We need a small three-axis palletizing arm that stands on a workbench. The buyers are small packing and assembly shops that stack cartons by hand today. They run their machines themselves and pay for every repair, so they should be able to change worn parts on their own bench with ordinary hand tools. Their rooms are dry but full of cardboard dust. Plan on 1,000 a year. The arm without its control cabinet should cost us no more than 900 euros to build.

It carries 0.5 kg, gripped from above, anywhere from 270 to 340 mm out from its upright axis and from the bench top up to 250 mm. It swings at least 120 degrees each way, every axis does 90 degrees a second, and boxes land within 2 mm. The load stays level and doesn't twist on the tool. Keep it under 6 kg and inside a 200 mm square on the bench. Arm and cable aside, nothing that turns may reach beyond 140 mm from the axis. Some people will just set it down, others will bolt it from under the bench with four M6 on a 64 mm circle. If the power fails the load may sink, but no faster than 0.4 m/s.

The cabinet exists already and won't change: 24 V with 50 W for the arm, three two-phase stepper drivers set to 1.5 A, three home inputs, a 24 V run line that opens when the supply fails, a vacuum pump at -0.6 bar with 5 x 3 mm tube, and a cable with a 19-pin M23 plug. We're a plate and sheet-metal job shop. There's no money for moulds or dies, and two fitters do all the assembly with hand tools and an arbor press.

**Design reasoning**

**1. Reach sets the links**

The cup ends up 61 mm in front of the wrist and 60 mm below it. With the shoulder 145 mm above the bench, an upper arm of 200 and a forearm of 235 mm cover the working field. At 340 mm out on the bench, the upper arm leans 54° forward and the forearm drops 60° below level. At 270 mm out and 250 mm up they stand at -7° and 8°. The ranges are -10 to 85° and -10 to 80°.

**2. Keep the motors off the arm**

A motor at the elbow is the simplest layout. But a geared stepper weighs about 0.59 kg, which adds 0.59 × 9.81 × 0.2 = 1.2 N m at the shoulder, and its wires cross a moving joint. So both arm drives sit on the shoulder axis, facing each other. The near one swings the upper arm. The far one turns a 42 mm crank, whose rod moves an equal tail on the forearm.

A motor could level the load, but the cabinet has only three drivers. Two more parallelograms, joined by a plate on the elbow shaft, do it without power.

**3. Torque against drive**

Worst case for the upper arm, nearly horizontal at full stretch, which is further out than the field asks:
- Payload plus about 0.55 kg of forearm, rods and tool: 1.05 × 9.81 × 0.2 = 2.1 N m.
- The upper arm itself: about 0.3 N m.
- Ramping both axes to 90°/s in 0.25 s: up to 0.5 N m.

That is about 2.9 N m. Inside the field the arm leans 54° at most, and it needs about 2.4 N m. The forearm needs about 1.8 N m standing still, and the base about 0.7 N m to accelerate.

A 42 mm stepper of 0.45 N m on a 10:1 planetary gearhead holds 0.45 × 10 × 0.9 = 4.0 N m. I rate it at three quarters, 3.0 N m. A 5:1 head would give half that. At 90°/s the motor turns at only 150 rpm. Strain-wave gears would remove the 15 arcmin of play, but three of them don't fit a 900 euro arm. The same unit serves all three axes, so the buyer stocks one spare.

Motor length is settled by the swing limit. Cheek, gearhead and motor reach 38 + 43 + 40 = 121 mm to each side, 124 mm at the motor's corner. A 60 mm motor would pass 140 mm.

**4. A turret that carries its own motor**

The base motor stands shaft down on the deck, between the cheeks. Its shaft is locked in a steel hub on the base plate, so the motor turns itself and the turret. All motors and sensors then ride together, and only the cable swings, in an open bow on the bench. A slip ring isn't needed for 135° each way.

This also sets the shoulder height. The motor's back is at 118 mm, and the crank's buffered stop hangs down to 119.2 mm.

One crossed-roller ring, 70 × 12 mm, carries weight and tilt. Two spaced ball bearings would need a column and lift everything. At stall the cup can push 4.0 / (0.235 × cos 80°) = 98 N at 136 mm radius, or 13 N m. On the 41.5 mm roller circle that is about 0.7 kN, against a static 8.35 kN.

**5. Plates instead of castings**

Without money for dies, the links are pairs of 3 mm 6061 plates with turned spacers and a folded cover. Steel plate of the same thickness would be cheaper, but it adds about 0.7 kg to the links and takes the shoulder's standing torque at full stretch from 2.4 to about 3.5 N m, past the rating. Two long slots lighten each plate.

The turret's covers are steel sheet, which is cheap, and weight there helps the arm stand. The arm covers and the small shelves under the shoulder motors are aluminium.

**6. Joints that carry the levelling force**

With the forearm at its steepest, the front levelling rod pulls 61 / (40 × sin 21°) = 4.3 N for each newton on the cup. The elbow plate therefore sits on a hub with two bearings 23 mm apart and both levelling rods between them. Each bearing takes up to 3 N per newton.

The drive rod sees most force when the elbow is folded to 20°: 4.0 / (0.042 × sin 20°) = 280 N. Its 10 × 6 mm shank buckles at about 3 kN.

Elbow and wrist each turn on an 8 mm steel shaft. The end screws clamp through sleeves and inner rings, so tightening them doesn't load the balls. All ball bearings are shielded against dust.

**7. Ends of travel and loss of power**

Every axis has a hard stop outside its range: a buffered 8 mm post for the base at 138°, pins in the far cheek for arm and crank, and a buffered stud for the elbow.

Brakes would cost money and lengthen the drives. Instead, two relays on the junction board (not drawn) close the shoulder motors' windings through capacitors and resistors when the cabinet's run line opens, and the motors brake themselves. I estimate 0.3 m/s loaded. The arm isn't held afterwards, so it is parked on the bench before it is switched off.

**8. Grip, air and wiring**

A 25 mm bellows cup holds about 17 N at 0.6 bar (19 mm effective diameter). The load needs about 6 N while accelerating. Its stem is a hexagon in a hexagonal guide, which limits twist to 0.8°, and it springs back 8 mm on contact.

The tube runs under the arm covers and is tied 34 mm inside each of their grommets, so each joint keeps its own loop. The M23 socket sits on a 6 mm plate screwed to the deck, so a pull on the cable doesn't reach the sheet cover.

**Making it, 1,000 a year**
- Plates, cheeks, rods: laser-cut blanks, then bored and drilled on the mill, anodised. Ball-bearing seats are 0.02 mm over size for retaining compound.
- Hubs, shafts, sleeves, pins: turned from bar; keyways broached.
- Covers: 1.2 mm sheet, laser-cut, folded at 1.2 mm inside radius, powder coated.
- Ballast plate: 3 mm steel sheet, laser-cut, countersunk, powder coated.
- Bought: drives, bearings, stops, cup, sensors, connectors, fasteners.

**Putting it together**
1. Bond the bearings into rods and arm plates; screw the rod pins in as studs.
2. Lay the near arm plates down with both shafts upright and lower sleeves, elbow plate, wrist and rods on to them. Close with the far plates. The wrist's bearings and the elbow hub's far one cure while their shafts are clamped.
3. Fit the base drive, near cheek and bridge to the deck. Slide the arm on, add the far cheek, and lock both hubs against the shaft collars.
4. Fit ring and base hub from below. Screw the ballast plate on to the base plate, then set the turret on the base plate with three screws.
5. Fit board, socket, turret covers and tool. Thread the tube through the arm covers and tie it there before they are screwed on; home the axes.

For service most of the order runs backwards. A shoulder gearhead's screws face the arm. To reach them, the turret comes off the base plate, cheeks, bridge and arm lift off the deck's dowels together, and the far cheek then slides off sideways.

**Check against the brief**
- 0.5 kg over the whole field: met by geometry and torque; about 2.4 of 3.0 N m at the shoulder, and 2.9 at full stretch. On the bench top the cup can't come closer than 238 mm.
- Swing: met, 135° each way. The cable's bow lies on the bench, so the cabinet has to stand where the bow stays clear of the boxes at both ends of the swing. Speed: met, 90°/s at 150 motor rpm.
- Within 2 mm: to be tested. Play in the base's gearhead alone is 1.5 mm at 340 mm; if the other errors use up the rest, the base needs a gearhead with less play.
- Level, no twist: met for the tool plate and stem, apart from joint play and 0.8° at the stem. To be tested for the load, which hangs on one soft bellows and is kept from turning only by friction at the cup.
- Under 6 kg: met as drawn, 5.7 kg, of which 0.6 is ballast. The vacuum parts asked for below add about 0.1; that makes 5.8, so the arm must be weighed with them.
- 200 mm square: met, 198. Turning radius: met, 124 mm; the cable's own plug reaches 154 mm.
- Bolting down: met, four M6 threads on 64 mm, with the feet taken off.
- Standing free: (4.0 + 0.6) × 0.084 = 0.39 kg m holds it against 0.20 tipping it at 340 mm. That takes the 198 mm base, with its feet 84 mm out, and the 0.6 kg steel plate screwed on top. On a bare 180 mm base 0.30 would stand against 0.21, and braking a downward move would use most of that margin. Ramps stay at 0.25 s; to be tested.
- Sinking below 0.4 m/s: to be tested for the arm, missed for the load. The vacuum dies with the pump, and a carton off the cup passes 0.4 m/s after 8 mm. The turret needs a valve that shuts the cup's tube when the run line opens, and on the cup's side of it a vacuum reservoir, sized by test to hold a leaking carton until it stands on the bench, which takes at least 0.25 / 0.3 = 0.8 s and longer where the arm sinks more slowly; it will slow each release. The test must also start 270 mm out and 250 mm up, where the upper arm leans back and the load could come to rest above the bench.
- 50 W: to be tested. Windings take 31 W, full motion 16 W, relays and sensors 3 W. The vacuum valve adds about 1 W, but the 16 W allow all three axes 3.0 N m at once (3 × 3.0 × 1.57 / 0.9), which is more than they need.
- Cabinet connections: met as drawn. Whether the run line can also feed the vacuum valve, about 40 mA, must still be checked.
- Dust: to be tested; the ball bearings have shields, not seals. The turntable's roller ring lies open to the dust on the bench, so it is bought with seals, which add some drag. The cup draws dust in too, and the model has no filter: the tube needs one between the cup and the vacuum valve.
- Repair with hand tools: met for drives, cup, leads and covers. Missed for a bare ball bearing, which is bonded in place and must cure. Rods, arm plates, elbow hub and wrist are therefore sold as spares with cured bearings, the last two on their own shafts; such spares cost more than a bare bearing, and the buyer has yet to say whether that will do.
- No moulds or dies: met. Assembly with hand tools and press: met. That two fitters can build 1,000 a year isn't shown; the assembly must be timed.
- 900 euros: not costed; parts, shop work and assembly must be priced before release. Planetary heads, one drive type, no brakes and steel turret covers serve it.
- Weak spot: pressing on the work at rated torque gives 74 N and 220 N on an elbow bearing rated 275 N static. At full holding torque it would be about 290 N, so the controller keeps the working cup at least 270 mm out. There the forearm drops 75° at most, and a stall gives 4.0 / (0.235 × cos 75°) = 66 N and about 200 N on the bearing.

To the buyer: the model that follows doesn't have the vacuum valve and its reservoir. That holds up its release, because a carton that drops after a power failure could hurt someone. So does the stand on the bench, until it has passed its test.

design.py (build123d, millimetres) builds the pieces and their assembly, and ends with product, the parts list, where each made piece names the folder of its shop programs. Its other words: bodies: what moves as one, the first standing still; joins: how the copies of a body hold; joints: a tree, each at 0 in the pose drawn; stops: copies that meet at the end of a range; loops: pins that close a linkage; couples: gears, screws, belts and cables; springs: their two ends; cables: drawn only; order: each copy with the way it comes from, and how far; show: about six seconds of the product at work; yearly: how many are made in a year; spec: the ratings, loads, sizes and flows of such a product; drives: what moves each axis; tools: tool points with their payload; unit: two parts of one bought reducer or screw. Part 1 of 3:

FILE: design.py
"""Three-axis desktop palletizing arm, 0.5 kg: a turret, two parallel-driven links and a tool plate that stays level."""
import math

from build123d import *


def polar(radius, angle):
    return (radius * math.cos(math.radians(angle)), radius * math.sin(math.radians(angle)))


def circle_of(diameter, count, start=0):
    return [polar(diameter / 2, start + k * 360 / count) for k in range(count)]


# ---------------------------------------------------------------- axes and pose
SHOULDER_Z = 145
UPPER_LENGTH, FORE_LENGTH = 200, 235
UPPER_LEAN, FORE_DROP = 13, 34  # forward of upright; below level
J1_SWING = 135  # each way
LEAN_RANGE, DROP_RANGE = (-10, 85), (-10, 80)
OVERRUN = 3  # from the end of J1's range to its hard stop
CRANK_LENGTH = 42  # crank and forearm tail
REAR_PIVOT = polar(42, 37)  # of the rear levelling rod, from shoulder and from elbow
FRONT_PIVOT = polar(40, 101)  # of the front levelling rod, from elbow and from wrist
CRANK_PIVOT = (CRANK_LENGTH, 0)
O = (0, 0)

# ---------------------------------------------------------------- shop standards
THIN, THICK, SHEET, BEND_R = 3, 6, 1.2, 1.2
LEAD = 0.3  # lead-in chamfer
FIT = 0.02  # comes off a spigot or journal
PRESS = 0.02  # interference of a dowel or plug
DOWEL, DOWEL_PLAY = 3, 0.03  # a dowel is pressed into one piece and slides into the other
BOND = 0.02  # play in a ball bearing's seat, filled with retaining compound
CLEAR = {3: 3.4, 4: 4.5, 5: 5.5}
PITCH = {3: 0.5, 4: 0.7, 5: 0.8, 6: 1.0}
CAP_HEAD = {3: 5.5, 4: 7, 5: 8.5}  # ISO 4762
SINK = 2.24  # countersunk head over thread diameter, ISO 10642
SHORT = 0.2  # a spigot ends this far inside what its screw clamps
CLINCH_HOLE, M3_THREAD, PANEL_PLAY = 4.2, 7.5, 0.4

# ---------------------------------------------------------------- bought drives: NEMA 17 stepper and 42 mm planetary gearhead, sold as one unit
MOTOR_SIDE, MOTOR_LENGTH, MOTOR_CAP = 42, 40, 8.5
MOTOR_CORNER, STACK_CORNER = 4.5, 6
MOTOR_SCREWS = circle_of(31 * math.sqrt(2), 4, 45)
MOTOR_PILOT, MOTOR_SHAFT, MOTOR_FLAT, MOTOR_SHAFT_LENGTH = 22, 5, 2, 20
MOTOR_HEAD_SINK, MOTOR_EDGE = 2, 0.5  # the screws' pan heads stand just proud; the bevel of end caps and flange, which marks their seams
MOTOR_LEAD, MOTOR_OUTLET = 3, (8, 1, 5)  # four cores in a sleeve leave the rear cap
MOTOR_TORQUE, RATIO, EFFICIENCY = 0.45, 10, 0.9
GEAR_D, GEAR_RING, GEAR_LENGTH, GEAR_FLANGE = 42, 11, 43, 8
GEAR_PILOT, GEAR_PILOT_HIGH = 25, 2
GEAR_SCREWS, GEAR_THREAD = circle_of(35, 4), 10
GEAR_SEAM, GEAR_PLUG = 27, (5, 31.5)  # behind the mounting face: the joint of the input housing, and the plug over the pinion's clamp
GEAR_SHAFT, GEAR_SHAFT_LENGTH, GEAR_COLLAR = 8, 25, (12, 3)  # from the mounting face
KEY, KEY_LENGTH, KEY_SEAT, KEY_START = 3, 16, 1.8, 7  # DIN 6885 A 3 x 3 x 16
KEY_TOP, KEYWAY_TO = GEAR_SHAFT / 2 - KEY_SEAT + KEY, GEAR_SHAFT / 2 + 1.4

# ---------------------------------------------------------------- bearings: bore, outside, width, flange, flange width
ROD_BEARING = (6, 15, 5, 0, 0)  # 696ZZ
PIVOT_BEARING = (8, 12, 3.5, 13.6, 0.8)  # MF128ZZ
PIVOT_RING = 9.05  # across the MF128ZZ's inner ring, whose face runs in to 8.2; what abuts it may be 9 across at most
IDLER_BEARING = (15, 21, 4, 23, 0.8)  # F6702ZZ
ROD_SEAT, PIVOT_SEAT, IDLER_SEAT = (size[1] + BOND for size in (ROD_BEARING, PIVOT_BEARING, IDLER_BEARING))
SLEW_BORE, SLEW_D, SLEW_WIDTH, SLEW_TRACK, SLEW_CHAMFER = 20, 70, 12, 41.5, 0.6  # crossed rollers
SLEW_INNER_SCREWS, SLEW_OUTER_SCREWS, SLEW_HEAD_SINK = circle_of(28, 6, 30), circle_of(57, 6), 3.3

# ---------------------------------------------------------------- base
BASE_SIDE, BASE_CORNER = 198, 7
FOOT_D, FOOT_HIGH, FOOT_WEB = 20, 8, 4
FEET = [(x, y) for x in (-84, 84) for y in (-84, 84)]
BALLAST_BORE, BALLAST_SCREWS = 132, circle_of(168, 4)  # the bore clears J1's buffered post; the turret's covers pass 3.5 above the plate
BASE_TOP = FOOT_HIGH + THICK
BASE_POCKET, BASE_HOLE = 2, 12  # centres the hub; clears the J1 shaft
BASE_HUB_Z = BASE_TOP - BASE_POCKET
BASE_HUB_FLANGE, BASE_HUB_STEP, BASE_HUB_RISE = (48, 6.5), (35, 0.5), 11
BASE_SCREWS, BASE_DOWEL = circle_of(40, 3, 60), polar(20, 240)
BASE_SET_SCREWS, SET_SCREW_SINK = (0, 120), (4.2, 10)  # one on the key, one on the shaft
HOME_RADIUS, HOME_ANGLE = 44, 220
HOME_TARGET, HOME_HEAD_Z = polar(HOME_RADIUS, HOME_ANGLE), FOOT_HIGH + 16  # an M4 x 16 cap screw; only the sensor passes over it, and nothing strikes it
STOP_RADIUS, STOP_PIN, STOP_LEAD = 55, (8, 20), 1.6  # J1's hardened post behind the axis, pressed in from below, lead first, until flush: the plate lies flat when it is bolted down
STOP_POST, POST_BUFFER = (STOP_RADIUS, 0), (16, 7.8, 14)  # outside, bore, length: a polyurethane sleeve, stretched over the post
BENCH_CIRCLE = 64  # four M6 threads under the slewing ring take bolts from below the bench, with the feet taken off
BENCH_HOLES = circle_of(BENCH_CIRCLE, 4, 45)

# ---------------------------------------------------------------- turret
SLEW_Z = BASE_HUB_Z + BASE_HUB_FLANGE[1] + BASE_HUB_STEP[1]
DECK_SEAT, DECK_RELIEF = 2, (47, 2.5)  # the seat keeps 1.1 of land past both chamfers
DECK_Z = SLEW_Z + SLEW_WIDTH - DECK_SEAT
DECK_TOP = DECK_Z + THICK
DECK_NOSE, DECK_HALF = 65, 49
STOP_SPAN = 2 * math.degrees(math.asin((POST_BUFFER[0] / 2 + CAP_HEAD[5] / 2) / (2 * STOP_RADIUS)))  # from the post to an M5 head that touches its buffer
DECK_STOPS = [polar(STOP_RADIUS, way * (J1_SWING + OVERRUN + STOP_SPAN)) for way in (-1, 1)]  # two M5 heads under the nose; they pass 3 outside the home target
J1_SENSOR = polar(HOME_RADIUS, HOME_ANGLE - J1_SWING + 2)
CHEEK_IN, CHEEK, CHEEK_HALF, CHEEK_ABOVE = 30, 8, 31, 25
CHEEK_CHAMFER = (13, 19)
CHEEK_MID, CHEEK_OUT, CHEEK_BELOW = CHEEK_IN + CHEEK / 2, CHEEK_IN + CHEEK, SHOULDER_Z - DECK_TOP
CHEEK_SCREW_X, CHEEK_DOWEL_X = 25, 16.5
CHEEK_THREAD, BRIDGE_THREAD, DOWEL_DEPTH = 12, 10, 7
COVER_SCREW_Z = (56, 105)
BRIDGE_Z, BRIDGE_STEP, BRIDGE_SCREW_Z, BRIDGE_DOWEL_Z = (37, 121), (6, 105), (54, 98), (62, 88)  # the lower screws pass above the cheek screws' holes
BRIDGE_BACK = CHEEK_HALF + THICK
ANCHOR_SCREW_Z, ANCHOR_DOWEL_Z, ANCHOR_FOOT, ANCHOR_WIDE = (106, 112), (100.5, 117.5), 96, 13
SENSOR_D, SENSOR_PITCH, SENSOR_LENGTH, SENSOR_GAP = 5, 0.5, 25, 0.8  # they switch at 1.5
J2_SENSOR, J3_SENSOR = (26, -7), (30, -14)  # from the shoulder; they switch 3 to 5 degrees inside the range
ARM_STOP_D, ARM_STOPS = 5, [(-25.5, -9.7), (25.5, -13)]  # from the shoulder; 2.5 to 3 degrees past J2's range
CRANK_STOP, CRANK_STOP_PIN = polar(28, -48), (6, 32)  # the crank's flank and its heel meet it 2 degrees past the ends of J3's range
BUFFER = (10, 5.8, 5)  # outside, bore, length: a polyurethane sleeve, stretched over a 6 mm stop

# ---------------------------------------------------------------- turret covers (outside faces)
SKIRT_FRONT, SKIRT_REAR, SKIRT_HALF = -CHEEK_HALF - SHEET, 88, 70
SKIRT_NOSE, SKIRT_TAIL = 16, 18  # the 45 degree corners
SKIRT_FRONT_EDGE, SKIRT_REAR_EDGE, SKIRT_HOLE = 28.5, 35, 3.8
SKIRT_LOW, SKIRT_BOTTOM, SKIRT_TOP, SKIRT_STEP_X = 20.5, DECK_TOP + 1.3, 119.5, 37
SHELF_LENGTH, SHELF_WIDE, SHELF_CORNER = 2 * (CHEEK_HALF - PANEL_PLAY), SKIRT_HALF - SHEET - PANEL_PLAY - CHEEK_OUT, 15.5
SHELF_FLANGE, SHELF_SCREWS, SHELF_THREAD = 12, [(x, -7.5) for x in (-15, 15)], 5  # from the shelf's top
LID_TOP, LID_FRONT = 168, 30
LID_HALF, LID_NOTCH = 50, (31, 160)  # half width and floor: the notch runs on down the back, which leaves a finger 26 mm behind the upper arm
LID_BACK = SKIRT_REAR - SHEET
DECK_REAR = LID_BACK - SHEET
LID_NUTS = [(y, z) for y in (-42, 42) for z in (50, 150)]
LID_SCREWS = [(y, DECK_Z + THICK / 2) for y in (-30, 30)]
LID_TUBE_HOLE, TUBE = (38, -53), 5
ROUND_GROMMET = ((8, 8), (5, 5), 2, 1.8)  # hole, bore, rim, lip
LOOM_AT, AIR_AT, AIR_THREAD = (0, 52), (-27, 132), 8
LOOM_FLANGE, LOOM_BARREL, LOOM_TAIL = (28, 3), (23, 18), (20, 6)  # M23 receptacle with a square flange
LOOM_SCREWS = circle_of(22.6 * math.sqrt(2), 4, 45)
LID_WINDOW = LOOM_FLANGE[0] + 2
SOCKET_X, SOCKET_WIDE, SOCKET_Z = DECK_REAR - PANEL_PLAY - THICK, 44, (26, 69)  # the plate that carries the receptacle
SOCKET_SCREWS = [(y, DECK_Z + THICK / 2) for y in (-16, 0, 16)]

# ---------------------------------------------------------------- junction board
BOARD, BOARD_T, BOARD_Z, STANDOFF = (84, 56), 1.6, 66, 6
BOARD_HOLES = [(x, y) for x in (-26, 26) for y in (-23, 9)]
BOARD_HOLE, BOARD_CORNER = 3.2, 2
MOTOR_HEADERS = [(x, 22) for x in (7, -7, 21)]  # J1, J2, J3
SENSOR_HEADERS = [(x, 22) for x in (34, -32, -20)]
XH_PITCH, XH_DEEP, XH_HIGH = 2.5, 5.8, 7
LOOM_HEADER, LOOM_HEADER_AT = (33.6, 7.4, 10), (0, 9)

# ---------------------------------------------------------------- arm plates, drawn with their long edges on the sketch's axes
UPPER_IN, FORE_IN = 25, 19  # half the room between the plates
UPPER_OUT, FORE_OUT = UPPER_IN + THIN, FORE_IN + THIN
EDGE_IN, EDGE_OUT, SLOT_LINE, SLOT_WIDE = -9, 49.5, 20.5, 23
HEAD_R, HEAD_OFFSET, CORNER_R, TIE_HOLE = 30, 10, 3, 3
UPPER_SKEW, FORE_SKEW = 1.5, 3.5  # between the long edges and the line of the pivots
UPPER_ELBOW = polar(UPPER_LENGTH, 90 + UPPER_SKEW)
UPPER_FOOT_R, UPPER_HEEL, UPPER_STEP = 18, 12.5, 198
UPPER_SLOTS, UPPER_SLOT_LENGTH = (65, 148), 67
UPPER_SPACERS = [(-3, 47.5), (-3, 155)]
UPPER_TIES = [(37, along) for along in (20, 104, 188)]
PLATE_SCREW = (-5, 35)  # on the far plate; it stands far enough out to pass the cheek's corners
ELBOW_STOP = (-3, 165.5)  # on the far plate: the forearm's lower edge meets it at lean minus drop = -72, its tail at 63
FORE_WRIST = polar(FORE_LENGTH, 180 + FORE_SKEW)
FORE_TAIL, TAIL_ROOT_R, TAIL_R = polar(CRANK_LENGTH, FORE_SKEW), 11, 9  # on the far plate only
FORE_TIP_R, FORE_NOSE, FORE_CHIN, FORE_PEAK = 16, -213, (-206, -3), (1, 6)
FORE_SLOTS, FORE_SLOT_LENGTH = (-164.5, -65.5), 82
FORE_SPACERS = [(-174, -4.5), (-36, -4.5), (-176, 43.5)]
FORE_TIES = [(along, 35) for along in (-203, -112, -21)]
SPACER_D, SPACER_THREAD = 5, 7

# ---------------------------------------------------------------- arm covers
COVER_EDGE, COVER_SCREW_LINE, COVER_SCREW_SPAN = 39.5, 44.5, 90
COVER_TOP = EDGE_OUT + BEND_R + SHEET
UPPER_COVER_AT, UPPER_COVER_LENGTH, UPPER_TUBE_SPAN = 100, 128, 96
FORE_COVER_AT, FORE_COVER_LENGTH, FORE_TUBE_SPAN = -106, 148, 120
COVER_CORNER = 6
OVAL_GROMMET = ((16, 8), (13, 5.6), 1.5, 1)  # slot, bore, rim, lip
TIE_MOUNT, TIE_SADDLE = (12.5, 1.4), (6, 3, 3.6)  # side and thickness of the foot; length, width and height of the saddle
TIE_STRAP, TIE_HEAD = (2.5, 1), (4.7, 5, 3.6)
TIE_SET_BACK, UPPER_TUBE_Y, FORE_TUBE_Y = 34, -6, 10  # the tube is tied this far inside each grommet, and this far aside, clear of the rods
TIE_AXIS = TIE_SADDLE[2] + TUBE / 2  # the tube's middle, from the cover's inner face
UPPER_COVER_SCREWS = [(COVER_SCREW_LINE, UPPER_COVER_AT + way * COVER_SCREW_SPAN / 2) for way in (-1, 1)]
FORE_COVER_SCREWS = [(FORE_COVER_AT + way * COVER_SCREW_SPAN / 2, COVER_SCREW_LINE) for way in (-1, 1)]

# ---------------------------------------------------------------- linkage; W is measured from the middle plane toward the J2 drive
SHAFT_D, SHAFT_END, SHAFT_THREAD, SLEEVE_D = PIVOT_BEARING[0], 7, 11, 9.6
SLEEVE_PLAY = 0.1
SLEEVE_FACE, SLEEVE_BORE = 9, 8.05  # the ends of the shafts' sleeves: 10.8 mm2 on each inner ring, 185 MPa under the end screws' 2 kN
PIVOT_BODY = PIVOT_BEARING[2] - PIVOT_BEARING[4]
SLEEVE_SHORT = UPPER_IN - FORE_IN - PIVOT_BODY
# The elbow plate's hub holds its two bearings 23 apart, with both levelling rods between them. With the forearm at its steepest each takes 3 N
# for a newton on the cup: 31 N under the stem's spring, and 220 N of its static 275 N when the arm presses on the work with 74 N, at rated torque.
# At full holding torque it would be about 290 N, so the controller keeps the working cup at least 270 mm out.
LEVEL_HUB_D, LEVEL_FLANGE, LEVEL_SPIGOT, LEVEL_SCREWS = 15, (29, 3), 5.4, circle_of(22, 3, 69)
SLEEVE_FAR = 6.5  # keeps the hub out of the drive rod's plane
LEVEL_NEAR, LEVEL_FAR = FORE_IN - 2 * PIVOT_BEARING[4] - SLEEVE_SHORT, SLEEVE_FAR + 2 * PIVOT_BEARING[4] - FORE_IN  # under the flanges of the hub's bearings
LEVEL_W = LEVEL_NEAR - LEVEL_SPIGOT
LEVEL_HUB_LONG = LEVEL_W - LEVEL_FAR - SHORT  # from the plate to the far end; the sleeves place the far bearing, whatever the hub's length
SLEEVE_LONG = LEVEL_NEAR - LEVEL_FAR - 2 * PIVOT_BODY
SLEEVE_MIDDLE = 2 * (FORE_IN - SLEEVE_SHORT - PIVOT_BEARING[2])
LEVEL_R, EYE_R, ROD_LIP, ROD_WIDE, FRONT_ROD_WIDE = 10, 10, 13, 10, 9
FRONT_ROD_RISE = 4  # at the wrist end, so that the shank clears the spacer until past J3's stop
PIN_D, COLLAR_D, COLLAR, PIN_THREAD = ROD_BEARING[0], 8.5, 0.7, 9
TAIL_COLLAR, WASHER = 1.5, (9, 4.3, 0.8)  # the collar clears the rod's lip; ISO 7089 M4
FRONT_COLLAR = LEVEL_W - ROD_BEARING[2] / 2
REAR_ROD_W = LEVEL_W - COLLAR  # the open faces of the rods
DRIVE_ROD_W = -FORE_IN + TAIL_COLLAR + ROD_BEARING[2]
FRONT_ROD_W = ROD_BEARING[2] / 2
CRANK_W, CRANK_R = DRIVE_ROD_W + COLLAR, (14, 9)
CRANK_HEEL = (*polar(20.5, -146), 5)
HUB_D, HUB_SPIGOT, HUB_STEP, HUB_SCREWS = 26, (14, 2), (17, 0.5), circle_of(20, 4, 45)
HUB_BOSS = UPPER_IN + CRANK_W - IDLER_BEARING[4] - HUB_STEP[1]
HUB_SEAT_W = CHEEK_OUT - GEAR_COLLAR[1]  # each hub butts on its shaft's collar, which places the arm between the cheeks
HUB_THREAD, HUB_SET_SCREW, CRANK_HUB_TURN = 7, 7, -45  # both set screws look to the rear, over the bridge
CRANK_SCREWS = circle_of(20, 4, 45 + CRANK_HUB_TURN)

# ---------------------------------------------------------------- wrist and tool, from the wrist axis
WRIST_FLANGE = FORE_IN - SLEEVE_SHORT - PIVOT_BEARING[4]
WRIST_OUT = WRIST_FLANGE - SHORT  # the sleeves place the bearings, whatever the cheeks' thickness
WRIST_IN = WRIST_OUT - THIN
WRIST_COLLAR = WRIST_IN - FRONT_ROD_W
BLOCK_Z, BLOCK_X, WRIST_CHEEK_X, WRIST_TOP_R = -12, (-46, 13), -13, 8  # the block passes 1.2 under the middle sleeve
WRIST_SCREWS, WRIST_DOWELS = ([(way * x, BLOCK_Z + THICK / 2) for way in (-1, 1)] for x in (5, 10))
TOOL_Z = BLOCK_Z + THICK
TOOL_X, TOOL_BACK, TOOL_HALF, TOOL_TIP_R = -61, -19, 13, 11
TOOL_SCREWS = [(-32, y) for y in (-8, 8)]
TOOL_DOWELS = [(x, 0) for x in (-41, -23)]
GUIDE_THREAD, GUIDE_HOLE, GUIDE_HEX, GUIDE_LENGTH = 10, 10.3, (14, 3), THIN + 5  # M10 x 1
GUIDE_RELIEF, STEM_RELIEF = (8.5, 2), (3.8, 1.4)  # thread run-outs
STEM_BORE, STEM_HEX, STEM_STROKE, STEM_THREAD = 2, (10, 6), 8, 6.5
STEM_FLATS, STEM_PLAY = 5.5, 0.04  # a hexagon runs in the guide and keeps the work's heading within 0.8 degrees
STEM_STOP_D, STEM_MOUTH = 7, (3.5, 32)  # the bore is stepped
NIPPLE, NIPPLE_BARB = (8, 9), (9.6, 2)  # the barb hooks behind the cup's neck
SPRING_D, SPRING_WIRE, SPRING_COILS, SPRING_FITTED, SPRING_FREE = 9, 0.7, 5, 16, 22
BARB_HEX, BARB_COLLAR, BARB = (10, 9), (6, 1), (3.8, 9)
CUP_D, CUP_NECK, CUP_HIGH, CUP_FOLD, CUP_WAIST = 25, (17, NIPPLE[1]), 29, 7, 16
CUP_BEAD = 5  # the band round the neck's mouth
CUP_BORE = NIPPLE[0] - 0.3  # stretches over the stem's nipple
STEM_Z = TOOL_Z - GUIDE_HEX[1] - SPRING_FITTED  # the spring's lower seat
STEM_TOP = SPRING_FITTED + GUIDE_HEX[1] + GUIDE_LENGTH

UP = (Align.CENTER, Align.CENTER, Align.MIN)
DOWN = (Align.CENTER, Align.CENTER, Align.MAX)


# ================================================================ features
def top(z, points=(O,)):
    """Places on a face that looks up."""
    return Locations(*[(x, y, z) for x, y in points])


def under(z, points=(O,)):
    """Places on a face that looks down."""
    return Locations(*[Location((x, y, z), (180, 0, 0)) for x, y in points])


def edge(outward, points):
    """Places on a side face."""
    return Locations(*[Plane(origin=p, z_dir=outward).location for p in points])


def seat(d, depth=None):
    """A reamed or bored hole with its lead-in."""
    Hole(d / 2, depth)
    Cone(d / 2, d / 2 + LEAD, LEAD, align=DOWN, mode=Mode.SUBTRACT)


def countersunk(d):
    CounterSinkHole(CLEAR[d] / 2, SINK * d / 2, None, 90)


def tapped(d, depth):
    """A blind thread, drilled three pitches deeper."""
    Cylinder(d / 2, depth, align=DOWN, mode=Mode.SUBTRACT)
    Cylinder((d - PITCH[d]) / 2, depth + 3 * PITCH[d], align=DOWN, mode=Mode.SUBTRACT)


def web(*discs):
    """The outline drawn tight round discs (x, y, radius), given anticlockwise."""
    ways = []
    for (x0, y0, r0), (x1, y1, r1) in zip(discs, discs[1:] + discs[:1]):
        ways.append(math.degrees(math.atan2(y1 - y0, x1 - x0) - math.acos((r0 - r1) / math.hypot(x1 - x0, y1 - y0))))
    with BuildSketch() as sketch:
        with BuildLine():
            for k, (x, y, r) in enumerate(discs):
                arc = CenterArc((x, y), r, ways[k - 1], (ways[k] - ways[k - 1]) % 360)
                after = discs[(k + 1) % len(discs)]
                Line(arc @ 1, Vector(after[:2]) + Vector(polar(after[2], ways[k])))
        make_face()
    return sketch.sketch


def corners(sketch):
    """The vertices at which a sketch's outline has a kink."""
    rim, found = sketch.faces()[0].outer_wire(), []
    for v in rim.vertices():
        a, b = [e.tangent_at(t) for e in rim.edges() for t in (0, 1) if (e @ t - Vector(v)).length < 1e-5]
        if a.cross(b).length > 0.02:
            found.append(v)
    return found


def rims(part, *which):
    """The circles (diameter, z) about the axis of a turned piece."""
    return [e for e in part.edges().filter_by(GeomType.CIRCLE) for d, z in which
            if abs(2 * e.radius - d) < 1e-4 and (e.arc_center - Vector(0, 0, z)).length < 1e-4]


def steps(z, *sizes):
    """Cylinders (diameter, length), one on the other from z upward."""
    for d, length in sizes:
        with top(z):
            Cylinder(d / 2, length, align=UP)
        z += length


def hexagon(z, flats, high, mode=Mode.ADD):
    with BuildSketch(Plane.XY.offset(z)) as sketch:
        RegularPolygon(flats / 2, 6, major_radius=False)
    extrude(sketch.sketch, high, mode=mode)


def keyed_bore(z, length):
    """For the gearhead's 8 mm shaft; keyway to DIN 6885."""
    with top(z):
        seat(GEAR_SHAFT)
    with under(z - length):
        seat(GEAR_SHAFT)
    with top(z):
        Box(KEYWAY_TO, KEY, length, align=(Align.MIN, Align.CENTER, Align.MAX), mode=Mode.SUBTRACT)


# ================================================================ base
def make_base_plate():
    with BuildPart() as plate:
        with BuildSketch():
            RectangleRounded(BASE_SIDE, BASE_SIDE, BASE_CORNER)
        extrude(amount=THICK)
        with top(THICK):
            seat(BASE_HUB_FLANGE[0], BASE_POCKET)
        for d, points in ((BASE_HOLE, [O]), (4, [*FEET, *BALLAST_SCREWS, HOME_TARGET]), (6, BENCH_HOLES), (DOWEL - PRESS, [BASE_DOWEL]), (STOP_PIN[0] - PRESS, [STOP_POST])):
            with top(THICK, points):
                Hole(d / 2)
        with under(0, BASE_SCREWS):
            countersunk(4)
    return plate.part


def make_ballast_plate():  # 0.6 kg on the base plate, for an arm that stands free
    with BuildPart() as plate:
        with BuildSketch():
            RectangleRounded(BASE_SIDE, BASE_SIDE, BASE_CORNER)
            Circle(BALLAST_BORE / 2, mode=Mode.SUBTRACT)
        extrude(amount=THIN)
        with top(THIN, FEET):  # room for the tips of the foot screws
            Hole(CLEAR[4] / 2)
        with top(THIN, BALLAST_SCREWS):
            countersunk(4)
    return plate.part


def make_base_hub():  # carries the slewing ring and holds the J1 gearhead's shaft still
    flange, pilot, thick = BASE_HUB_FLANGE[0] - FIT, SLEW_BORE - FIT / 2, BASE_HUB_FLANGE[1]
    high = thick + BASE_HUB_STEP[1] + BASE_HUB_RISE
    with BuildPart() as hub:
        steps(0, (flange, thick), BASE_HUB_STEP, (pilot, BASE_HUB_RISE))
        chamfer(rims(hub, (pilot, high), (flange, 0), (flange, thick)), LEAD)
        keyed_bore(high, high)
        with under(0, SLEW_INNER_SCREWS):
            CounterBoreHole(CLEAR[3] / 2, 3, SLEW_HEAD_SINK)
        with under(0, BASE_SCREWS):
            Hole(4 / 2)
        with under(0, [BASE_DOWEL]):
            seat(DOWEL + DOWEL_PLAY)
        for angle in BASE_SET_SCREWS:
            with edge((*polar(1, angle), 0), [(*polar(flange / 2, angle), thick / 2)]):
                CounterBoreHole(4 / 2, SET_SCREW_SINK[0] / 2, SET_SCREW_SINK[1], flange / 2 - GEAR_SHAFT / 4)
    return hub.part


# ================================================================ turret
CHEEK_SCREWS = [(x, y) for x in (-CHEEK_SCREW_X, CHEEK_SCREW_X) for y in (-CHEEK_MID, CHEEK_MID)]
CHEEK_DOWELS = [(x, y) for x in (-CHEEK_DOWEL_X, CHEEK_DOWEL_X) for y in (-CHEEK_MID, CHEEK_MID)]
BRIDGE_SCREWS = [(y, z) for y in (-CHEEK_MID, CHEEK_MID) for z in BRIDGE_SCREW_Z]
BRIDGE_DOWELS = [(-CHEEK_MID, z) for z in BRIDGE_DOWEL_Z]  # in the near cheek only: the deck's dowels alone space the cheeks
ANCHOR_SCREWS, ANCHOR_DOWELS = ([(-LEVEL_W - THICK / 2, z) for z in heights] for heights in (ANCHOR_SCREW_Z, ANCHOR_DOWEL_Z))
CHEEK_SHELF_SCREWS = [(x, SKIRT_TOP + z - SHOULDER_Z) for x, z in SHELF_SCREWS]
STANDOFFS = [(y, BOARD_Z + z) for y, z in BOARD_HOLES]
SOCKET_PLATE_SCREWS = [(y, z - LOOM_AT[1]) for y, z in SOCKET_SCREWS]


def make_deck():
    with BuildPart() as deck:
        with BuildSketch() as plan:
            Circle(DECK_NOSE)
            Rectangle(DECK_REAR, 2 * DECK_NOSE, align=(Align.MIN, Align.CENTER))
            Rectangle(2 * DECK_REAR, 2 * DECK_HALF, mode=Mode.INTERSECT)
            fillet(corners(plan), CORNER_R)
            with Locations((SOCKET_X, 0)):
                RectangleRounded(2 * THICK, SOCKET_WIDE + 2.4, 1, align=(Align.MIN, Align.CENTER), mode=Mode.SUBTRACT)
        extrude(amount=THICK)
        with under(0):
            seat(SLEW_D, DECK_SEAT)
            Hole(DECK_RELIEF[0] / 2, DECK_RELIEF[1])
        with top(THICK):
            seat(GEAR_PILOT)
        with under(DECK_RELIEF[1], GEAR_SCREWS):
            countersunk(4)
        with under(0, CHEEK_SCREWS):
            countersunk(4)
        for d, points in ((3, SLEW_OUTER_SCREWS), (DOWEL - PRESS, CHEEK_DOWELS), (5, DECK_STOPS), (SENSOR_D, [J1_SENSOR])):
            with top(THICK, points):
                Hole(d / 2)
        with edge((1, 0, 0), [(x, y, z - DECK_Z) for x, points in ((DECK_REAR, LID_SCREWS), (SOCKET_X, SOCKET_SCREWS)) for y, z in points]):
            tapped(3, M3_THREAD)
    return deck.part


def cheek(near):
    """About the shoulder axis; the gearhead sits on the outer face."""
    outer, inner = (top, under) if near else (under, top)
    with BuildPart() as plate:
        with BuildSketch() as plan:
            half = [(CHEEK_HALF, -CHEEK_BELOW), (CHEEK_HALF, CHEEK_ABOVE - CHEEK_CHAMFER[1]), (CHEEK_HALF - CHEEK_CHAMFER[0], CHEEK_ABOVE)]
            Polygon(*half, *[(-x, y) for x, y in reversed(half)], align=None)
            fillet(plan.vertices().filter_by_position(Axis.Y, 0, CHEEK_ABOVE), CORNER_R)
        extrude(amount=CHEEK)
        with outer(CHEEK * near):
            seat(GEAR_PILOT)
        with inner(CHEEK * (not near), GEAR_SCREWS):
            countersunk(4)
        with outer(CHEEK * near, CHEEK_SHELF_SCREWS):
            tapped(3, SHELF_THREAD)
        for d, points in [(SENSOR_D, [J2_SENSOR])] if near else [(ARM_STOP_D - PRESS, ARM_STOPS), (CRANK_STOP_PIN[0] - PRESS, [CRANK_STOP])]:
            with top(CHEEK, points):
                Hole(d / 2)
        with edge((0, -1, 0), [(x, -CHEEK_BELOW, CHEEK / 2) for x in (-CHEEK_SCREW_X, CHEEK_SCREW_X)]):
            tapped(4, CHEEK_THREAD)
        with edge((0, -1, 0), [(x, -CHEEK_BELOW, CHEEK / 2) for x in (-CHEEK_DOWEL_X, CHEEK_DOWEL_X)]):
            seat(DOWEL + DOWEL_PLAY, DOWEL_DEPTH)
        with edge((-1, 0, 0), [(-CHEEK_HALF, z - SHOULDER_Z, CHEEK / 2) for z in COVER_SCREW_Z]):
            tapped(3, M3_THREAD)
        with edge((1, 0, 0), [(CHEEK_HALF, z - SHOULDER_Z, CHEEK / 2) for z in BRIDGE_SCREW_Z]):
            tapped(4, BRIDGE_THREAD)
        if near:
            with edge((1, 0, 0), [(CHEEK_HALF, z - SHOULDER_Z, CHEEK / 2) for z in BRIDGE_DOWEL_Z]):
                seat(DOWEL + DOWEL_PLAY, DOWEL_DEPTH)
    return plate.part


def make_near_cheek():
    return cheek(True)


def make_far_cheek():
    return cheek(False)


def make_bridge():  # ties the cheeks and carries board and anchor
    (low, high), (step_y, step_z) = BRIDGE_Z, BRIDGE_STEP
    with BuildPart() as plate:
        with BuildSketch() as plan:
            Polygon((-CHEEK_OUT, low), (CHEEK_OUT, low), (CHEEK_OUT, step_z), (step_y, step_z), (step_y, high), (-CHEEK_OUT, high), align=None)
            fillet(plan.vertices(), CORNER_R)
        extrude(amount=THICK)
        for d, points in ((CLEAR[4], BRIDGE_SCREWS), (3, ANCHOR_SCREWS + STANDOFFS), (DOWEL - PRESS, BRIDGE_DOWELS + ANCHOR_DOWELS)):
            with top(THICK, points):
                Hole(d / 2)
    return plate.part


def make_anchor():  # the fixed pivot of the rear levelling rod, about the shoulder axis
    foot, ledge, back = ANCHOR_FOOT - SHOULDER_Z, BRIDGE_Z[1] - SHOULDER_Z + CORNER_R, BRIDGE_BACK + ANCHOR_WIDE
    with BuildPart() as plate:
        with BuildSketch() as plan:
            add(web((CHEEK_HALF - CORNER_R, ledge + 6, 6), (back - CORNER_R, ledge + CORNER_R, CORNER_R), (*REAR_PIVOT, TAIL_R)))
            with Locations((BRIDGE_BACK, foot)):
                Rectangle(ANCHOR_WIDE, ledge + CORNER_R - foot, align=Align.MIN)
            fillet(corners(plan), 2.2)
        extrude(amount=THICK)
        with under(0, [REAR_PIVOT]):
            seat(PIN_D)
        with top(THICK, [J3_SENSOR]):
            Hole(SENSOR_D / 2)
        with edge((1, 0, 0), [(back, z - SHOULDER_Z, THICK / 2) for z in ANCHOR_SCREW_Z]):
            Hole(CLEAR[3] / 2)
        with edge((1, 0, 0), [(back, z - SHOULDER_Z, THICK / 2) for z in ANCHOR_DOWEL_Z]):
            seat(DOWEL + DOWEL_PLAY)
    return plate.part


def make_socket_plate():  # takes the loom's pull into the deck, so that the lid carries nothing
    low, high = (z - LOOM_AT[1] for z in SOCKET_Z)
    with BuildPart() as plate:
        with BuildSketch():
            with Locations((0, (low + high) / 2)):
                RectangleRounded(SOCKET_WIDE, high - low, CORNER_R)
        extrude(amount=THICK)
        for d, points in ((LOOM_TAIL[0] + PANEL_PLAY, [O]), (3, LOOM_SCREWS)):
            with top(THICK, points):
                Hole(d / 2)
        with top(THICK, SOCKET_PLATE_SCREWS):
            countersunk(3)
    return plate.part


def folded(path):
    """The section of a folded sheet whose outside runs clockwise through the points."""
    with BuildSketch() as sketch:
        with BuildLine():
            FilletPolyline(*path, radius=BEND_R + SHEET)
            offset(amount=SHEET, side=Side.RIGHT)
        make_face()
    return sketch.sketch


SKIRT_PATH = [(SKIRT_FRONT, SKIRT_FRONT_EDGE), (SKIRT_FRONT, SKIRT_HALF - SKIRT_NOSE), (SKIRT_FRONT + SKIRT_NOSE, SKIRT_HALF),
              (SKIRT_REAR - SKIRT_TAIL, SKIRT_HALF), (SKIRT_REAR, SKIRT_HALF - SKIRT_TAIL), (SKIRT_REAR, SKIRT_REAR_EDGE)]
SKIRT_HIGH = LID_TOP - SHEET  # the lid's wings lie on the skirts


def skirt_side(front, rear):
    """A skirt seen from the side: low under the motor, rising to the lid behind it."""
    with BuildSketch() as side:
        Polygon((front, SKIRT_BOTTOM), (SKIRT_STEP_X, SKIRT_BOTTOM), (SKIRT_STEP_X, SKIRT_LOW), (rear, SKIRT_LOW), (rear, SKIRT_HIGH),
                (LID_FRONT, SKIRT_HIGH), (SKIRT_STEP_X, SKIRT_TOP), (front, SKIRT_TOP), align=None)
        for corner, radius in (((SKIRT_STEP_X, SKIRT_LOW), 5), ((SKIRT_STEP_X, SKIRT_TOP), 5), ((SKIRT_STEP_X, SKIRT_BOTTOM), 1), ((LID_FRONT, SKIRT_HIGH), 1)):
            fillet(side.vertices().sort_by_distance(corner)[0], radius)
    return side.sketch


def make_far_skirt():
    with BuildPart() as skirt:
        extrude(folded(SKIRT_PATH), LID_TOP, dir=(0, 0, 1))
        extrude(Plane.XZ * skirt_side(SKIRT_FRONT - 10, SKIRT_REAR + 10), 2 * SKIRT_HALF, dir=(0, 1, 0), mode=Mode.INTERSECT)
        with edge((-1, 0, 0), [(SKIRT_FRONT, CHEEK_MID, z) for z in COVER_SCREW_Z]):
            Hole(SKIRT_HOLE / 2, 2 * SHEET)
        with edge((1, 0, 0), [(SKIRT_REAR, y, z) for y, z in LID_NUTS if y > 0]):
            Hole(SKIRT_HOLE / 2, 2 * SHEET)
    return skirt.part


def make_near_skirt():
    with BuildPart() as skirt:
        add(mirror(make_far_skirt(), Plane.XZ, mode=Mode.PRIVATE))
    return skirt.part


def shelf_plan(start, end):
    """From above, between two distances from the cheek; the leads go down through the rear corner."""
    with BuildSketch() as plan:
        with Locations((0, start)):
            Rectangle(SHELF_LENGTH, end - start, align=(Align.CENTER, Align.MIN))
        chamfer(plan.vertices().group_by(Axis.Y)[-1], SHELF_CORNER)
    return plan.sketch


def make_skirt_shelf():  # closes a skirt under its motor; the flange lies on the cheek
    with BuildPart() as shelf:
        extrude(Plane.YZ * folded([(0, -SHELF_FLANGE), O, (SHELF_WIDE, 0)]), SHELF_LENGTH / 2, both=True)
        extrude(shelf_plan(0, SHELF_WIDE), SHELF_FLANGE, dir=(0, 0, -1), mode=Mode.INTERSECT)
        with edge((0, 1, 0), [(x, SHEET, z) for x, z in SHELF_SCREWS]):
            Hole(CLEAR[3] / 2, 2 * SHEET)
    return shelf.part


def lid_top(back, notch):
    """The top of the lid from above, as far back as given: two wings beside the notch in which the upper arm swings."""
    fold = LID_BACK - BEND_R - SHEET - 2
    half = [(back, LID_HALF), (fold, LID_HALF), (fold, SKIRT_HALF - SKIRT_TAIL + SKIRT_REAR - fold), (SKIRT_REAR - SKIRT_TAIL, SKIRT_HALF), (LID_FRONT, SKIRT_HALF)]
    with BuildSketch() as plan:
        Polygon(*half, *[(x, -y) for x, y in reversed(half)], align=None)
        Rectangle(notch, 2 * LID_NOTCH[0], align=(Align.MIN, Align.CENTER), mode=Mode.SUBTRACT)
        fillet(plan.vertices().filter_by(lambda v: v.X < back - 0.1 and abs(abs(v.Y) - LID_HALF) > 0.1), CORNER_R)
        with Locations(LID_TUBE_HOLE):
            Circle(ROUND_GROMMET[0][0] / 2, mode=Mode.SUBTRACT)
    return plan.sketch


LID_HOLES = [(CLINCH_HOLE, LID_NUTS), (CLEAR[3], LID_SCREWS), (AIR_THREAD + PANEL_PLAY, [AIR_AT])]


def make_lid():  # the back and the top of the rear housing; it comes off over the receptacle
    start = LID_BACK - BEND_R - SHEET - 1
    with BuildPart() as lid:
        extrude(Plane.XZ * folded([(start, LID_TOP), (LID_BACK, LID_TOP), (LID_BACK, SKIRT_LOW)]), LID_HALF, both=True)
        with BuildSketch(Plane.YZ.offset(LID_BACK)):
            with Locations((0, LID_TOP)):
                RectangleRounded(2 * LID_NOTCH[0], 2 * (LID_TOP - LID_NOTCH[1]), CORNER_R)
            with Locations(LOOM_AT):
                RectangleRounded(LID_WINDOW, LID_WINDOW, CORNER_R)
        extrude(amount=start - LID_BACK, mode=Mode.SUBTRACT)
        extrude(Pos(0, 0, LID_TOP) * lid_top(start, LID_BACK), SHEET, dir=(0, 0, -1))
        for d, points in LID_HOLES:
            with edge((1, 0, 0), [(LID_BACK, y, z) for y, z in points]):
                Hole(d / 2, 2 * SHEET)
    return lid.part


def make_board():
    with BuildPart() as board:
        with BuildSketch():
            RectangleRounded(*BOARD, BOARD_CORNER)
            with Locations(*BOARD_HOLES):
                Circle(BOARD_HOLE / 2, mode=Mode.SUBTRACT)
        extrude(amount=BOARD_T)
    return board.part


# ================================================================ shoulder
def shoulder_hub(behind, spigot):
    """A boss below z = 0 with further steps (diameter, length) behind it, and a spigot of the length given above it."""
    pilot, end = HUB_SPIGOT[0] - FIT, -HUB_BOSS - sum(length for _, length in behind)
    with BuildPart() as hub:
        steps(end, *behind, (HUB_D, HUB_BOSS), (pilot, spigot))
        chamfer(rims(hub, *[(d, end) for d, _ in behind], (HUB_D, -HUB_BOSS), (HUB_D, 0), (pilot, spigot)), LEAD)
        keyed_bore(spigot, spigot - end)
        with top(0, HUB_SCREWS):
            tapped(3, HUB_THREAD)
        with edge((1, 0, 0), [(HUB_D / 2, 0, -HUB_SET_SCREW)]):
            Hole(4 / 2, HUB_D / 2 - GEAR_SHAFT / 4)
    return hub.part


def make_drive_hub():  # its spigot runs on through the near plate to the collar of the J2 shaft
    return shoulder_hub([], HUB_SEAT_W - UPPER_IN)


def make_crank_hub():  # its journal runs on through the far plate's bearing to the collar of the J3 shaft
    return shoulder_hub([(IDLER_BEARING[0] - FIT / 2, HUB_SEAT_W + CRANK_W - HUB_BOSS - HUB_STEP[1]), HUB_STEP], HUB_SPIGOT[1])


def make_crank():
    with BuildPart() as crank:
        extrude(web((*O, CRANK_R[0]), CRANK_HEEL, (*CRANK_PIVOT, CRANK_R[1])), THICK)
        with under(0):
            seat(HUB_SPIGOT[0], HUB_SPIGOT[1] + SHORT)
        with under(0, [CRANK_PIVOT]):
            seat(PIN_D, THIN)
        with top(THICK, [CRANK_PIVOT]):
            countersunk(4)
        with top(THICK, CRANK_SCREWS):
            Hole(CLEAR[3] / 2)
    return crank.part


# ================================================================ links
def upper_plate(near):
    outer, inner = (top, under) if near else (under, top)
    with BuildPart() as plate:
        with BuildSketch() as plan:
            add(web((*O, UPPER_FOOT_R), (EDGE_OUT - CORNER_R, UPPER_HEEL, CORNER_R)))
            Polygon((EDGE_IN, UPPER_HEEL), (EDGE_OUT, UPPER_HEEL), (EDGE_OUT, UPPER_STEP), (EDGE_IN, UPPER_STEP), align=None)
            with Locations((UPPER_ELBOW[0] + HEAD_OFFSET, UPPER_ELBOW[1])):
                Circle(HEAD_R)
            fillet(corners(plan), CORNER_R)
            with Locations(*[(SLOT_LINE, along) for along in UPPER_SLOTS]):
                SlotOverall(UPPER_SLOT_LENGTH, SLOT_WIDE, rotation=90, mode=Mode.SUBTRACT)
        extrude(amount=THIN)
        for d, point in ((SHAFT_END, UPPER_ELBOW), *([(HUB_SPIGOT[0], O)] if near else [(IDLER_SEAT, O), (PIN_D, ELBOW_STOP)])):
            with inner(THIN * (not near), [point]):
                seat(d)
        with outer(THIN * near, UPPER_SPACERS):
            countersunk(3)
        for d, points in ((3, UPPER_COVER_SCREWS), (TIE_HOLE, UPPER_TIES), (CLEAR[3], HUB_SCREWS) if near else (3, [PLATE_SCREW])):
            with top(THIN, points):
                Hole(d / 2)
    return plate.part


def make_near_upper_plate():
    return upper_plate(True)


def make_far_upper_plate():
    return upper_plate(False)


def fore_plate(near):
    outer, inner = (top, under) if near else (under, top)
    with BuildPart() as plate:
        with BuildSketch() as plan:
            add(web((*FORE_WRIST, FORE_TIP_R), (*FORE_CHIN, CORNER_R), (FORE_NOSE, EDGE_OUT - 4, 4)))
            Polygon((FORE_NOSE, EDGE_IN), (0, EDGE_IN), (FORE_PEAK[1], HEAD_OFFSET + HEAD_R - 5), (FORE_PEAK[0], EDGE_OUT), (FORE_NOSE, EDGE_OUT), align=None)
            with Locations((0, HEAD_OFFSET)):
                Circle(HEAD_R)
            if not near:
                add(web((*O, TAIL_ROOT_R), (*FORE_TAIL, TAIL_R)))
            fillet(corners(plan), CORNER_R)
            with Locations(*[(along, SLOT_LINE) for along in FORE_SLOTS]):
                SlotOverall(FORE_SLOT_LENGTH, SLOT_WIDE, mode=Mode.SUBTRACT)
        extrude(amount=THIN)
        for d, point in ((PIVOT_SEAT, O), (SHAFT_END, FORE_WRIST), *([] if near else [(PIN_D, FORE_TAIL)])):
            with inner(THIN * (not near), [point]):
                seat(d)
        with outer(THIN * near, FORE_SPACERS):
            countersunk(3)
        for d, points in ((3, FORE_COVER_SCREWS), (TIE_HOLE, FORE_TIES)):
            with top(THIN, points):
                Hole(d / 2)
    return plate.part


def make_near_forearm_plate():
    return fore_plate(True)


def make_far_forearm_plate():
    return fore_plate(False)


def arm_cover(length, inside, tube_span):
    """A channel along X, its outside face on z = 0 and its flanges below."""
    half, deep = inside + SHEET, COVER_TOP - COVER_EDGE
    with BuildPart() as cover:
        extrude(Plane.YZ * folded([(-half, -deep), (-half, 0), (half, 0), (half, -deep)]), length / 2, both=True)
        chamfer(cover.edges().filter_by(Axis.Y).group_by(Axis.Z)[0], COVER_CORNER)
        with edge((0, 1, 0), [(way * COVER_SCREW_SPAN / 2, half, COVER_SCREW_LINE - COVER_TOP) for way in (-1, 1)]):
            Hole(CLEAR[3] / 2)
        with BuildSketch():
            with GridLocations(tube_span, 0, 2, 1):
                SlotOverall(*OVAL_GROMMET[0])
        extrude(amount=-SHEET, mode=Mode.SUBTRACT)
    return cover.part


def make_upper_arm_cover():
    return arm_cover(UPPER_COVER_LENGTH, UPPER_OUT, UPPER_TUBE_SPAN)


def make_forearm_cover():
    return arm_cover(FORE_COVER_LENGTH, FORE_OUT, FORE_TUBE_SPAN)


def rod(length, wide, rise=0):
    with BuildPart() as link:
        with BuildSketch() as plan:
            with Locations(O, (length, 0)):
                Circle(EYE_R)
            Polygon((0, -wide / 2), (length, -wide / 2 - rise), (length, wide / 2 - rise), (0, wide / 2), align=None)
            fillet(corners(plan), EYE_R)
        extrude(amount=-THICK)
        with top(0, [O, (length, 0)]):
            seat(ROD_SEAT, ROD_BEARING[2])
            Hole(ROD_LIP / 2)
    return link.part


def make_upper_rod():  # one drives the forearm, one levels the elbow plate
    return rod(UPPER_LENGTH, ROD_WIDE)


def make_front_rod():
    return rod(FORE_LENGTH, FRONT_ROD_WIDE, FRONT_ROD_RISE)


def make_elbow_plate():
    with BuildPart() as plate:
        with BuildSketch() as plan:
            for pivot in (FRONT_PIVOT, REAR_PIVOT):
                add(web((*O, LEVEL_R), (*pivot, LEVEL_R)))
            Circle(LEVEL_FLANGE[0] / 2)
            fillet(corners(plan), 6)
        extrude(amount=THICK)
        with under(0):
            seat(LEVEL_HUB_D)
        with under(0, [FRONT_PIVOT, REAR_PIVOT]):
            seat(PIN_D)
        with under(0, LEVEL_SCREWS):
            Hole(3 / 2)
    return plate.part


def make_elbow_hub():  # its spigot stands above z = 0 in the elbow plate; one reamed bore seats a bearing at each end
    pilot, (flange, thick) = LEVEL_HUB_D - FIT, LEVEL_FLANGE
    with BuildPart() as hub:
        steps(-LEVEL_HUB_LONG, (LEVEL_HUB_D, LEVEL_HUB_LONG - thick), LEVEL_FLANGE, (pilot, LEVEL_SPIGOT))
        chamfer(rims(hub, (LEVEL_HUB_D, -LEVEL_HUB_LONG), (flange, -thick), (pilot, LEVEL_SPIGOT)), LEAD)
        for face in (top(LEVEL_SPIGOT), under(-LEVEL_HUB_LONG)):
            with face:
                seat(PIVOT_SEAT)
        with top(0, LEVEL_SCREWS):
            Hole(CLEAR[3] / 2)
    return hub.part


def spacer(half):
    with BuildPart() as bar:
        Cylinder(SPACER_D / 2, 2 * half)
        chamfer(bar.edges().filter_by(GeomType.CIRCLE), SHORT)
        for end in (top(half), under(-half)):
            with end:
                tapped(3, SPACER_THREAD)
    return bar.part


def make_upper_arm_spacer():
    return spacer(UPPER_IN)


def make_forearm_spacer():
    return spacer(FORE_IN)


def shaft(half):
    """Piloted in two plates. Its shoulders stand clear of them, so the end screws clamp through the sleeves and inner rings."""
    pilot, journal, end = (SHAFT_END - FIT, THIN), SHAFT_D - FIT / 2, half + THIN - SHORT
    with BuildPart() as bar:
        steps(-end, pilot, (journal, 2 * (half - SHORT)), pilot)
        chamfer(rims(bar, (journal, half - SHORT), (journal, SHORT - half), (pilot[0], end), (pilot[0], -end)), LEAD)
        for face in (top(end), under(-end)):
            with face:
                tapped(5, SHAFT_THREAD)
    return bar.part


def make_elbow_shaft():
    return shaft(UPPER_IN)


def make_wrist_shaft():
    return shaft(FORE_IN)


def sleeve(outside, bore, length, lead=LEAD):
    with BuildPart() as tube:
        Cylinder(outside / 2, length, align=UP)
        Hole(bore / 2)
        if lead:
            chamfer(rims(tube, (bore, 0), (bore, length)), lead)
    return tube.part

def shaft_sleeve(length):
    """Both ends are turned down to the face of an MF128ZZ's inner ring, clear of its shield. The bore's edges stay square: the lead-in is on the shaft."""
    with BuildPart() as tube:
        Cylinder(SLEEVE_D / 2, length, align=UP)
        chamfer(tube.edges().filter_by(GeomType.CIRCLE), (SLEEVE_D - SLEEVE_FACE) / 2)
        Hole(SLEEVE_BORE / 2)
    return tube.part


def make_short_sleeve():
    return shaft_sleeve(SLEEVE_SHORT)


def make_far_sleeve():
    return shaft_sleeve(SLEEVE_FAR)


def make_long_sleeve():
    return shaft_sleeve(SLEEVE_LONG)


def make_middle_sleeve():
    return shaft_sleeve(SLEEVE_MIDDLE)


def make_wrist_sleeve():
    return sleeve(COLLAR_D, PIN_D + SLEEVE_PLAY, WRIST_COLLAR)


def rod_bush(collar):
    """Its spigot stands above z = 0 in a plate, its journal below in a rod's bearing, flush with it to back the washer.
    It is tapped through: its screw holds it to the plate and stands out as a stud, on which the rod is put later."""
    journal, spigot = (PIN_D - FIT / 2, ROD_BEARING[2]), (PIN_D - FIT, THIN - SHORT)
    with BuildPart() as bush:
        steps(-collar - journal[1], journal, (COLLAR_D, collar), spigot)
        chamfer(rims(bush, (journal[0], -collar - journal[1]), spigot), LEAD)
        Hole(4 / 2)
    return bush.part


def make_rod_bush():
    return rod_bush(COLLAR)


def make_tail_bush():
    return rod_bush(TAIL_COLLAR)


def make_long_rod_bush():
    return rod_bush(FRONT_COLLAR)


# ================================================================ wrist and tool
def make_wrist_pin():
    end = WRIST_OUT - SHORT
    with BuildPart() as pin:
        steps(-end, (PIN_D - FIT, THIN - SHORT), (COLLAR_D, WRIST_COLLAR), (PIN_D - FIT / 2, FRONT_ROD_W + end))
        chamfer(rims(pin, (PIN_D - FIT, -end), (PIN_D - FIT / 2, end)), LEAD)
        for face in (top(end), under(-end)):
            with face:
                tapped(4, PIN_THREAD)
    return pin.part


def make_wrist_cheek():  # the same piece serves left and right
    with BuildPart() as plate:
        extrude(web((WRIST_CHEEK_X + 1, BLOCK_Z + 1, 1), (BLOCK_X[1] - 2, BLOCK_Z + 2, 2), (BLOCK_X[1] - 8, 0, 8), (*FRONT_PIVOT, WRIST_TOP_R)), THIN)
        for d, points in ((PIVOT_SEAT, [O]), (PIN_D, [FRONT_PIVOT]), (DOWEL + DOWEL_PLAY, WRIST_DOWELS)):
            for face in (top(THIN, points), under(0, points)):
                with face:
                    seat(d)
        with top(THIN, WRIST_SCREWS):
            Hole(CLEAR[3] / 2)
    return plate.part


def make_wrist_block():
    front, back = BLOCK_X
    with BuildPart() as block:
        with BuildSketch() as plan:
            half = [(back, WRIST_IN), (WRIST_CHEEK_X - 2.5, WRIST_IN), (WRIST_CHEEK_X - 2.5, WRIST_OUT), (front, WRIST_OUT)]
            Polygon(*half, *[(x, -y) for x, y in reversed(half)], align=None)
            fillet(plan.vertices().filter_by(lambda v: abs(v.Y) < WRIST_OUT - 1), 2.2)
        extrude(amount=THICK)
        for d, points in ((4, TOOL_SCREWS), (DOWEL - PRESS, TOOL_DOWELS)):
            with top(THICK, points):
                Hole(d / 2)
        with edge((0, 1, 0), [(x, WRIST_IN, THICK / 2) for x, _ in WRIST_DOWELS]):
            Hole((DOWEL - PRESS) / 2)
        for way in (-1, 1):
            with edge((0, way, 0), [(x, way * WRIST_IN, THICK / 2) for x, _ in WRIST_SCREWS]):
                tapped(3, M3_THREAD)
    return block.part


def make_tool_plate():
    with BuildPart() as plate:
        shoulder, back = BLOCK_X[0] + TOOL_HALF, TOOL_BACK - 2
        extrude(web((TOOL_X, 0, TOOL_TIP_R), (shoulder - TOOL_HALF, 2 - TOOL_HALF, 2), (back, 2 - TOOL_HALF, 2),
                    (back, TOOL_HALF - 2, 2), (shoulder - TOOL_HALF, TOOL_HALF - 2, 2)), THIN)
        with top(THIN, [(TOOL_X, 0)]):
            Hole(GUIDE_HOLE / 2)
        with top(THIN, TOOL_SCREWS):
            Hole(CLEAR[4] / 2)
        with under(0, TOOL_DOWELS):
            seat(DOWEL + DOWEL_PLAY)
    return plate.part


def make_stem_guide():
    with BuildPart() as guide:
        hexagon(-GUIDE_HEX[1], *GUIDE_HEX)
        steps(0, GUIDE_RELIEF, (GUIDE_THREAD, GUIDE_LENGTH - GUIDE_RELIEF[1]))
        chamfer(rims(guide, (GUIDE_THREAD, GUIDE_LENGTH)), 0.6)
        with under(-GUIDE_HEX[1]):
            seat(STEM_FLATS)
        hexagon(-GUIDE_HEX[1], STEM_FLATS, GUIDE_HEX[1] + GUIDE_LENGTH, Mode.SUBTRACT)
    return guide.part


def make_stem():
    stop, hook = SPRING_FITTED - STEM_STROKE, -STEM_HEX[1] - NIPPLE[1]
    with BuildPart() as stem:
        with top(hook):
            Cone(NIPPLE[0] / 2 - 0.5, NIPPLE_BARB[0] / 2, NIPPLE_BARB[1], align=DOWN)
        steps(hook, NIPPLE)
        hexagon(-STEM_HEX[1], *STEM_HEX)
        steps(0, (STEM_STOP_D, stop))
        hexagon(stop, STEM_FLATS - STEM_PLAY, STEM_TOP - stop)
        steps(STEM_TOP, STEM_RELIEF, (5, STEM_THREAD - STEM_RELIEF[1]))  # ends in M5
        chamfer(rims(stem, (5, STEM_TOP + STEM_THREAD)), 0.5)
        with under(hook - NIPPLE_BARB[1]):
            CounterBoreHole(STEM_BORE / 2, STEM_MOUTH[0] / 2, STEM_MOUTH[1])
    return stem.part


def make_stem_spring():
    return sleeve(SPRING_D, SPRING_D - 2 * SPRING_WIRE, SPRING_FITTED, 0)


# ================================================================ bought: drives
def motor_block(z, high, corner, bevel=0):
    with BuildPart() as block:
        with BuildSketch(Plane.XY.offset(z)) as plan:
            Rectangle(MOTOR_SIDE, MOTOR_SIDE)
            chamfer(plan.vertices(), corner)
        extrude(amount=high)
        if bevel:
            chamfer(block.edges().filter_by(Plane.XY), bevel)
    return block.part


def make_motor_case():  # NEMA 17 flange on z = 0
    with BuildPart() as case:
        add(motor_block(MOTOR_CAP - MOTOR_LENGTH, MOTOR_LENGTH - 2 * MOTOR_CAP, STACK_CORNER))
        for z in (-MOTOR_LENGTH, -MOTOR_CAP):
            add(motor_block(z, MOTOR_CAP, MOTOR_CORNER, MOTOR_EDGE))
        steps(0, (MOTOR_PILOT, 2))
        with Locations((0, -MOTOR_SIDE / 2, MOTOR_CAP / 2 - MOTOR_LENGTH)):
            Box(*MOTOR_OUTLET, align=(Align.CENTER, Align.MAX, Align.CENTER))
        Hole(MOTOR_SHAFT / 2 + 0.03)
        with top(-MOTOR_LENGTH / 2):
            Cylinder(11.3, MOTOR_LENGTH - 2 * MOTOR_CAP + 0.2, mode=Mode.SUBTRACT)
        with under(-MOTOR_LENGTH):
            Hole(4.5, 2.5)
        with under(-MOTOR_LENGTH, MOTOR_SCREWS):
            CounterBoreHole(1.6, 3, MOTOR_HEAD_SINK)
    return case.part


def d_flat(z, length):
    with Locations((MOTOR_FLAT, 0, z)):
        Box(2, MOTOR_SHAFT, length, align=(Align.MIN, Align.CENTER, Align.MIN), mode=Mode.SUBTRACT)


def make_motor_rotor():
    with BuildPart() as rotor:
        steps(3 - MOTOR_LENGTH, (MOTOR_SHAFT, MOTOR_CAP - 3), (22, MOTOR_LENGTH - 2 * MOTOR_CAP), (MOTOR_SHAFT, MOTOR_CAP + MOTOR_SHAFT_LENGTH))
        d_flat(4, MOTOR_SHAFT_LENGTH)
    return rotor.part


def make_gearhead_flange():  # its mounting face on z = 0
    with BuildPart() as flange:
        steps(-GEAR_RING, (GEAR_D, GEAR_RING), (GEAR_PILOT - FIT, GEAR_PILOT_HIGH))
        chamfer(rims(flange, (GEAR_D, 0), (GEAR_PILOT - FIT, GEAR_PILOT_HIGH)), 0.5)
        Hole(6.03)
        with top(0, circle_of(35, 4, 45)):
            Hole(4 / 2, GEAR_THREAD)
    return flange.part
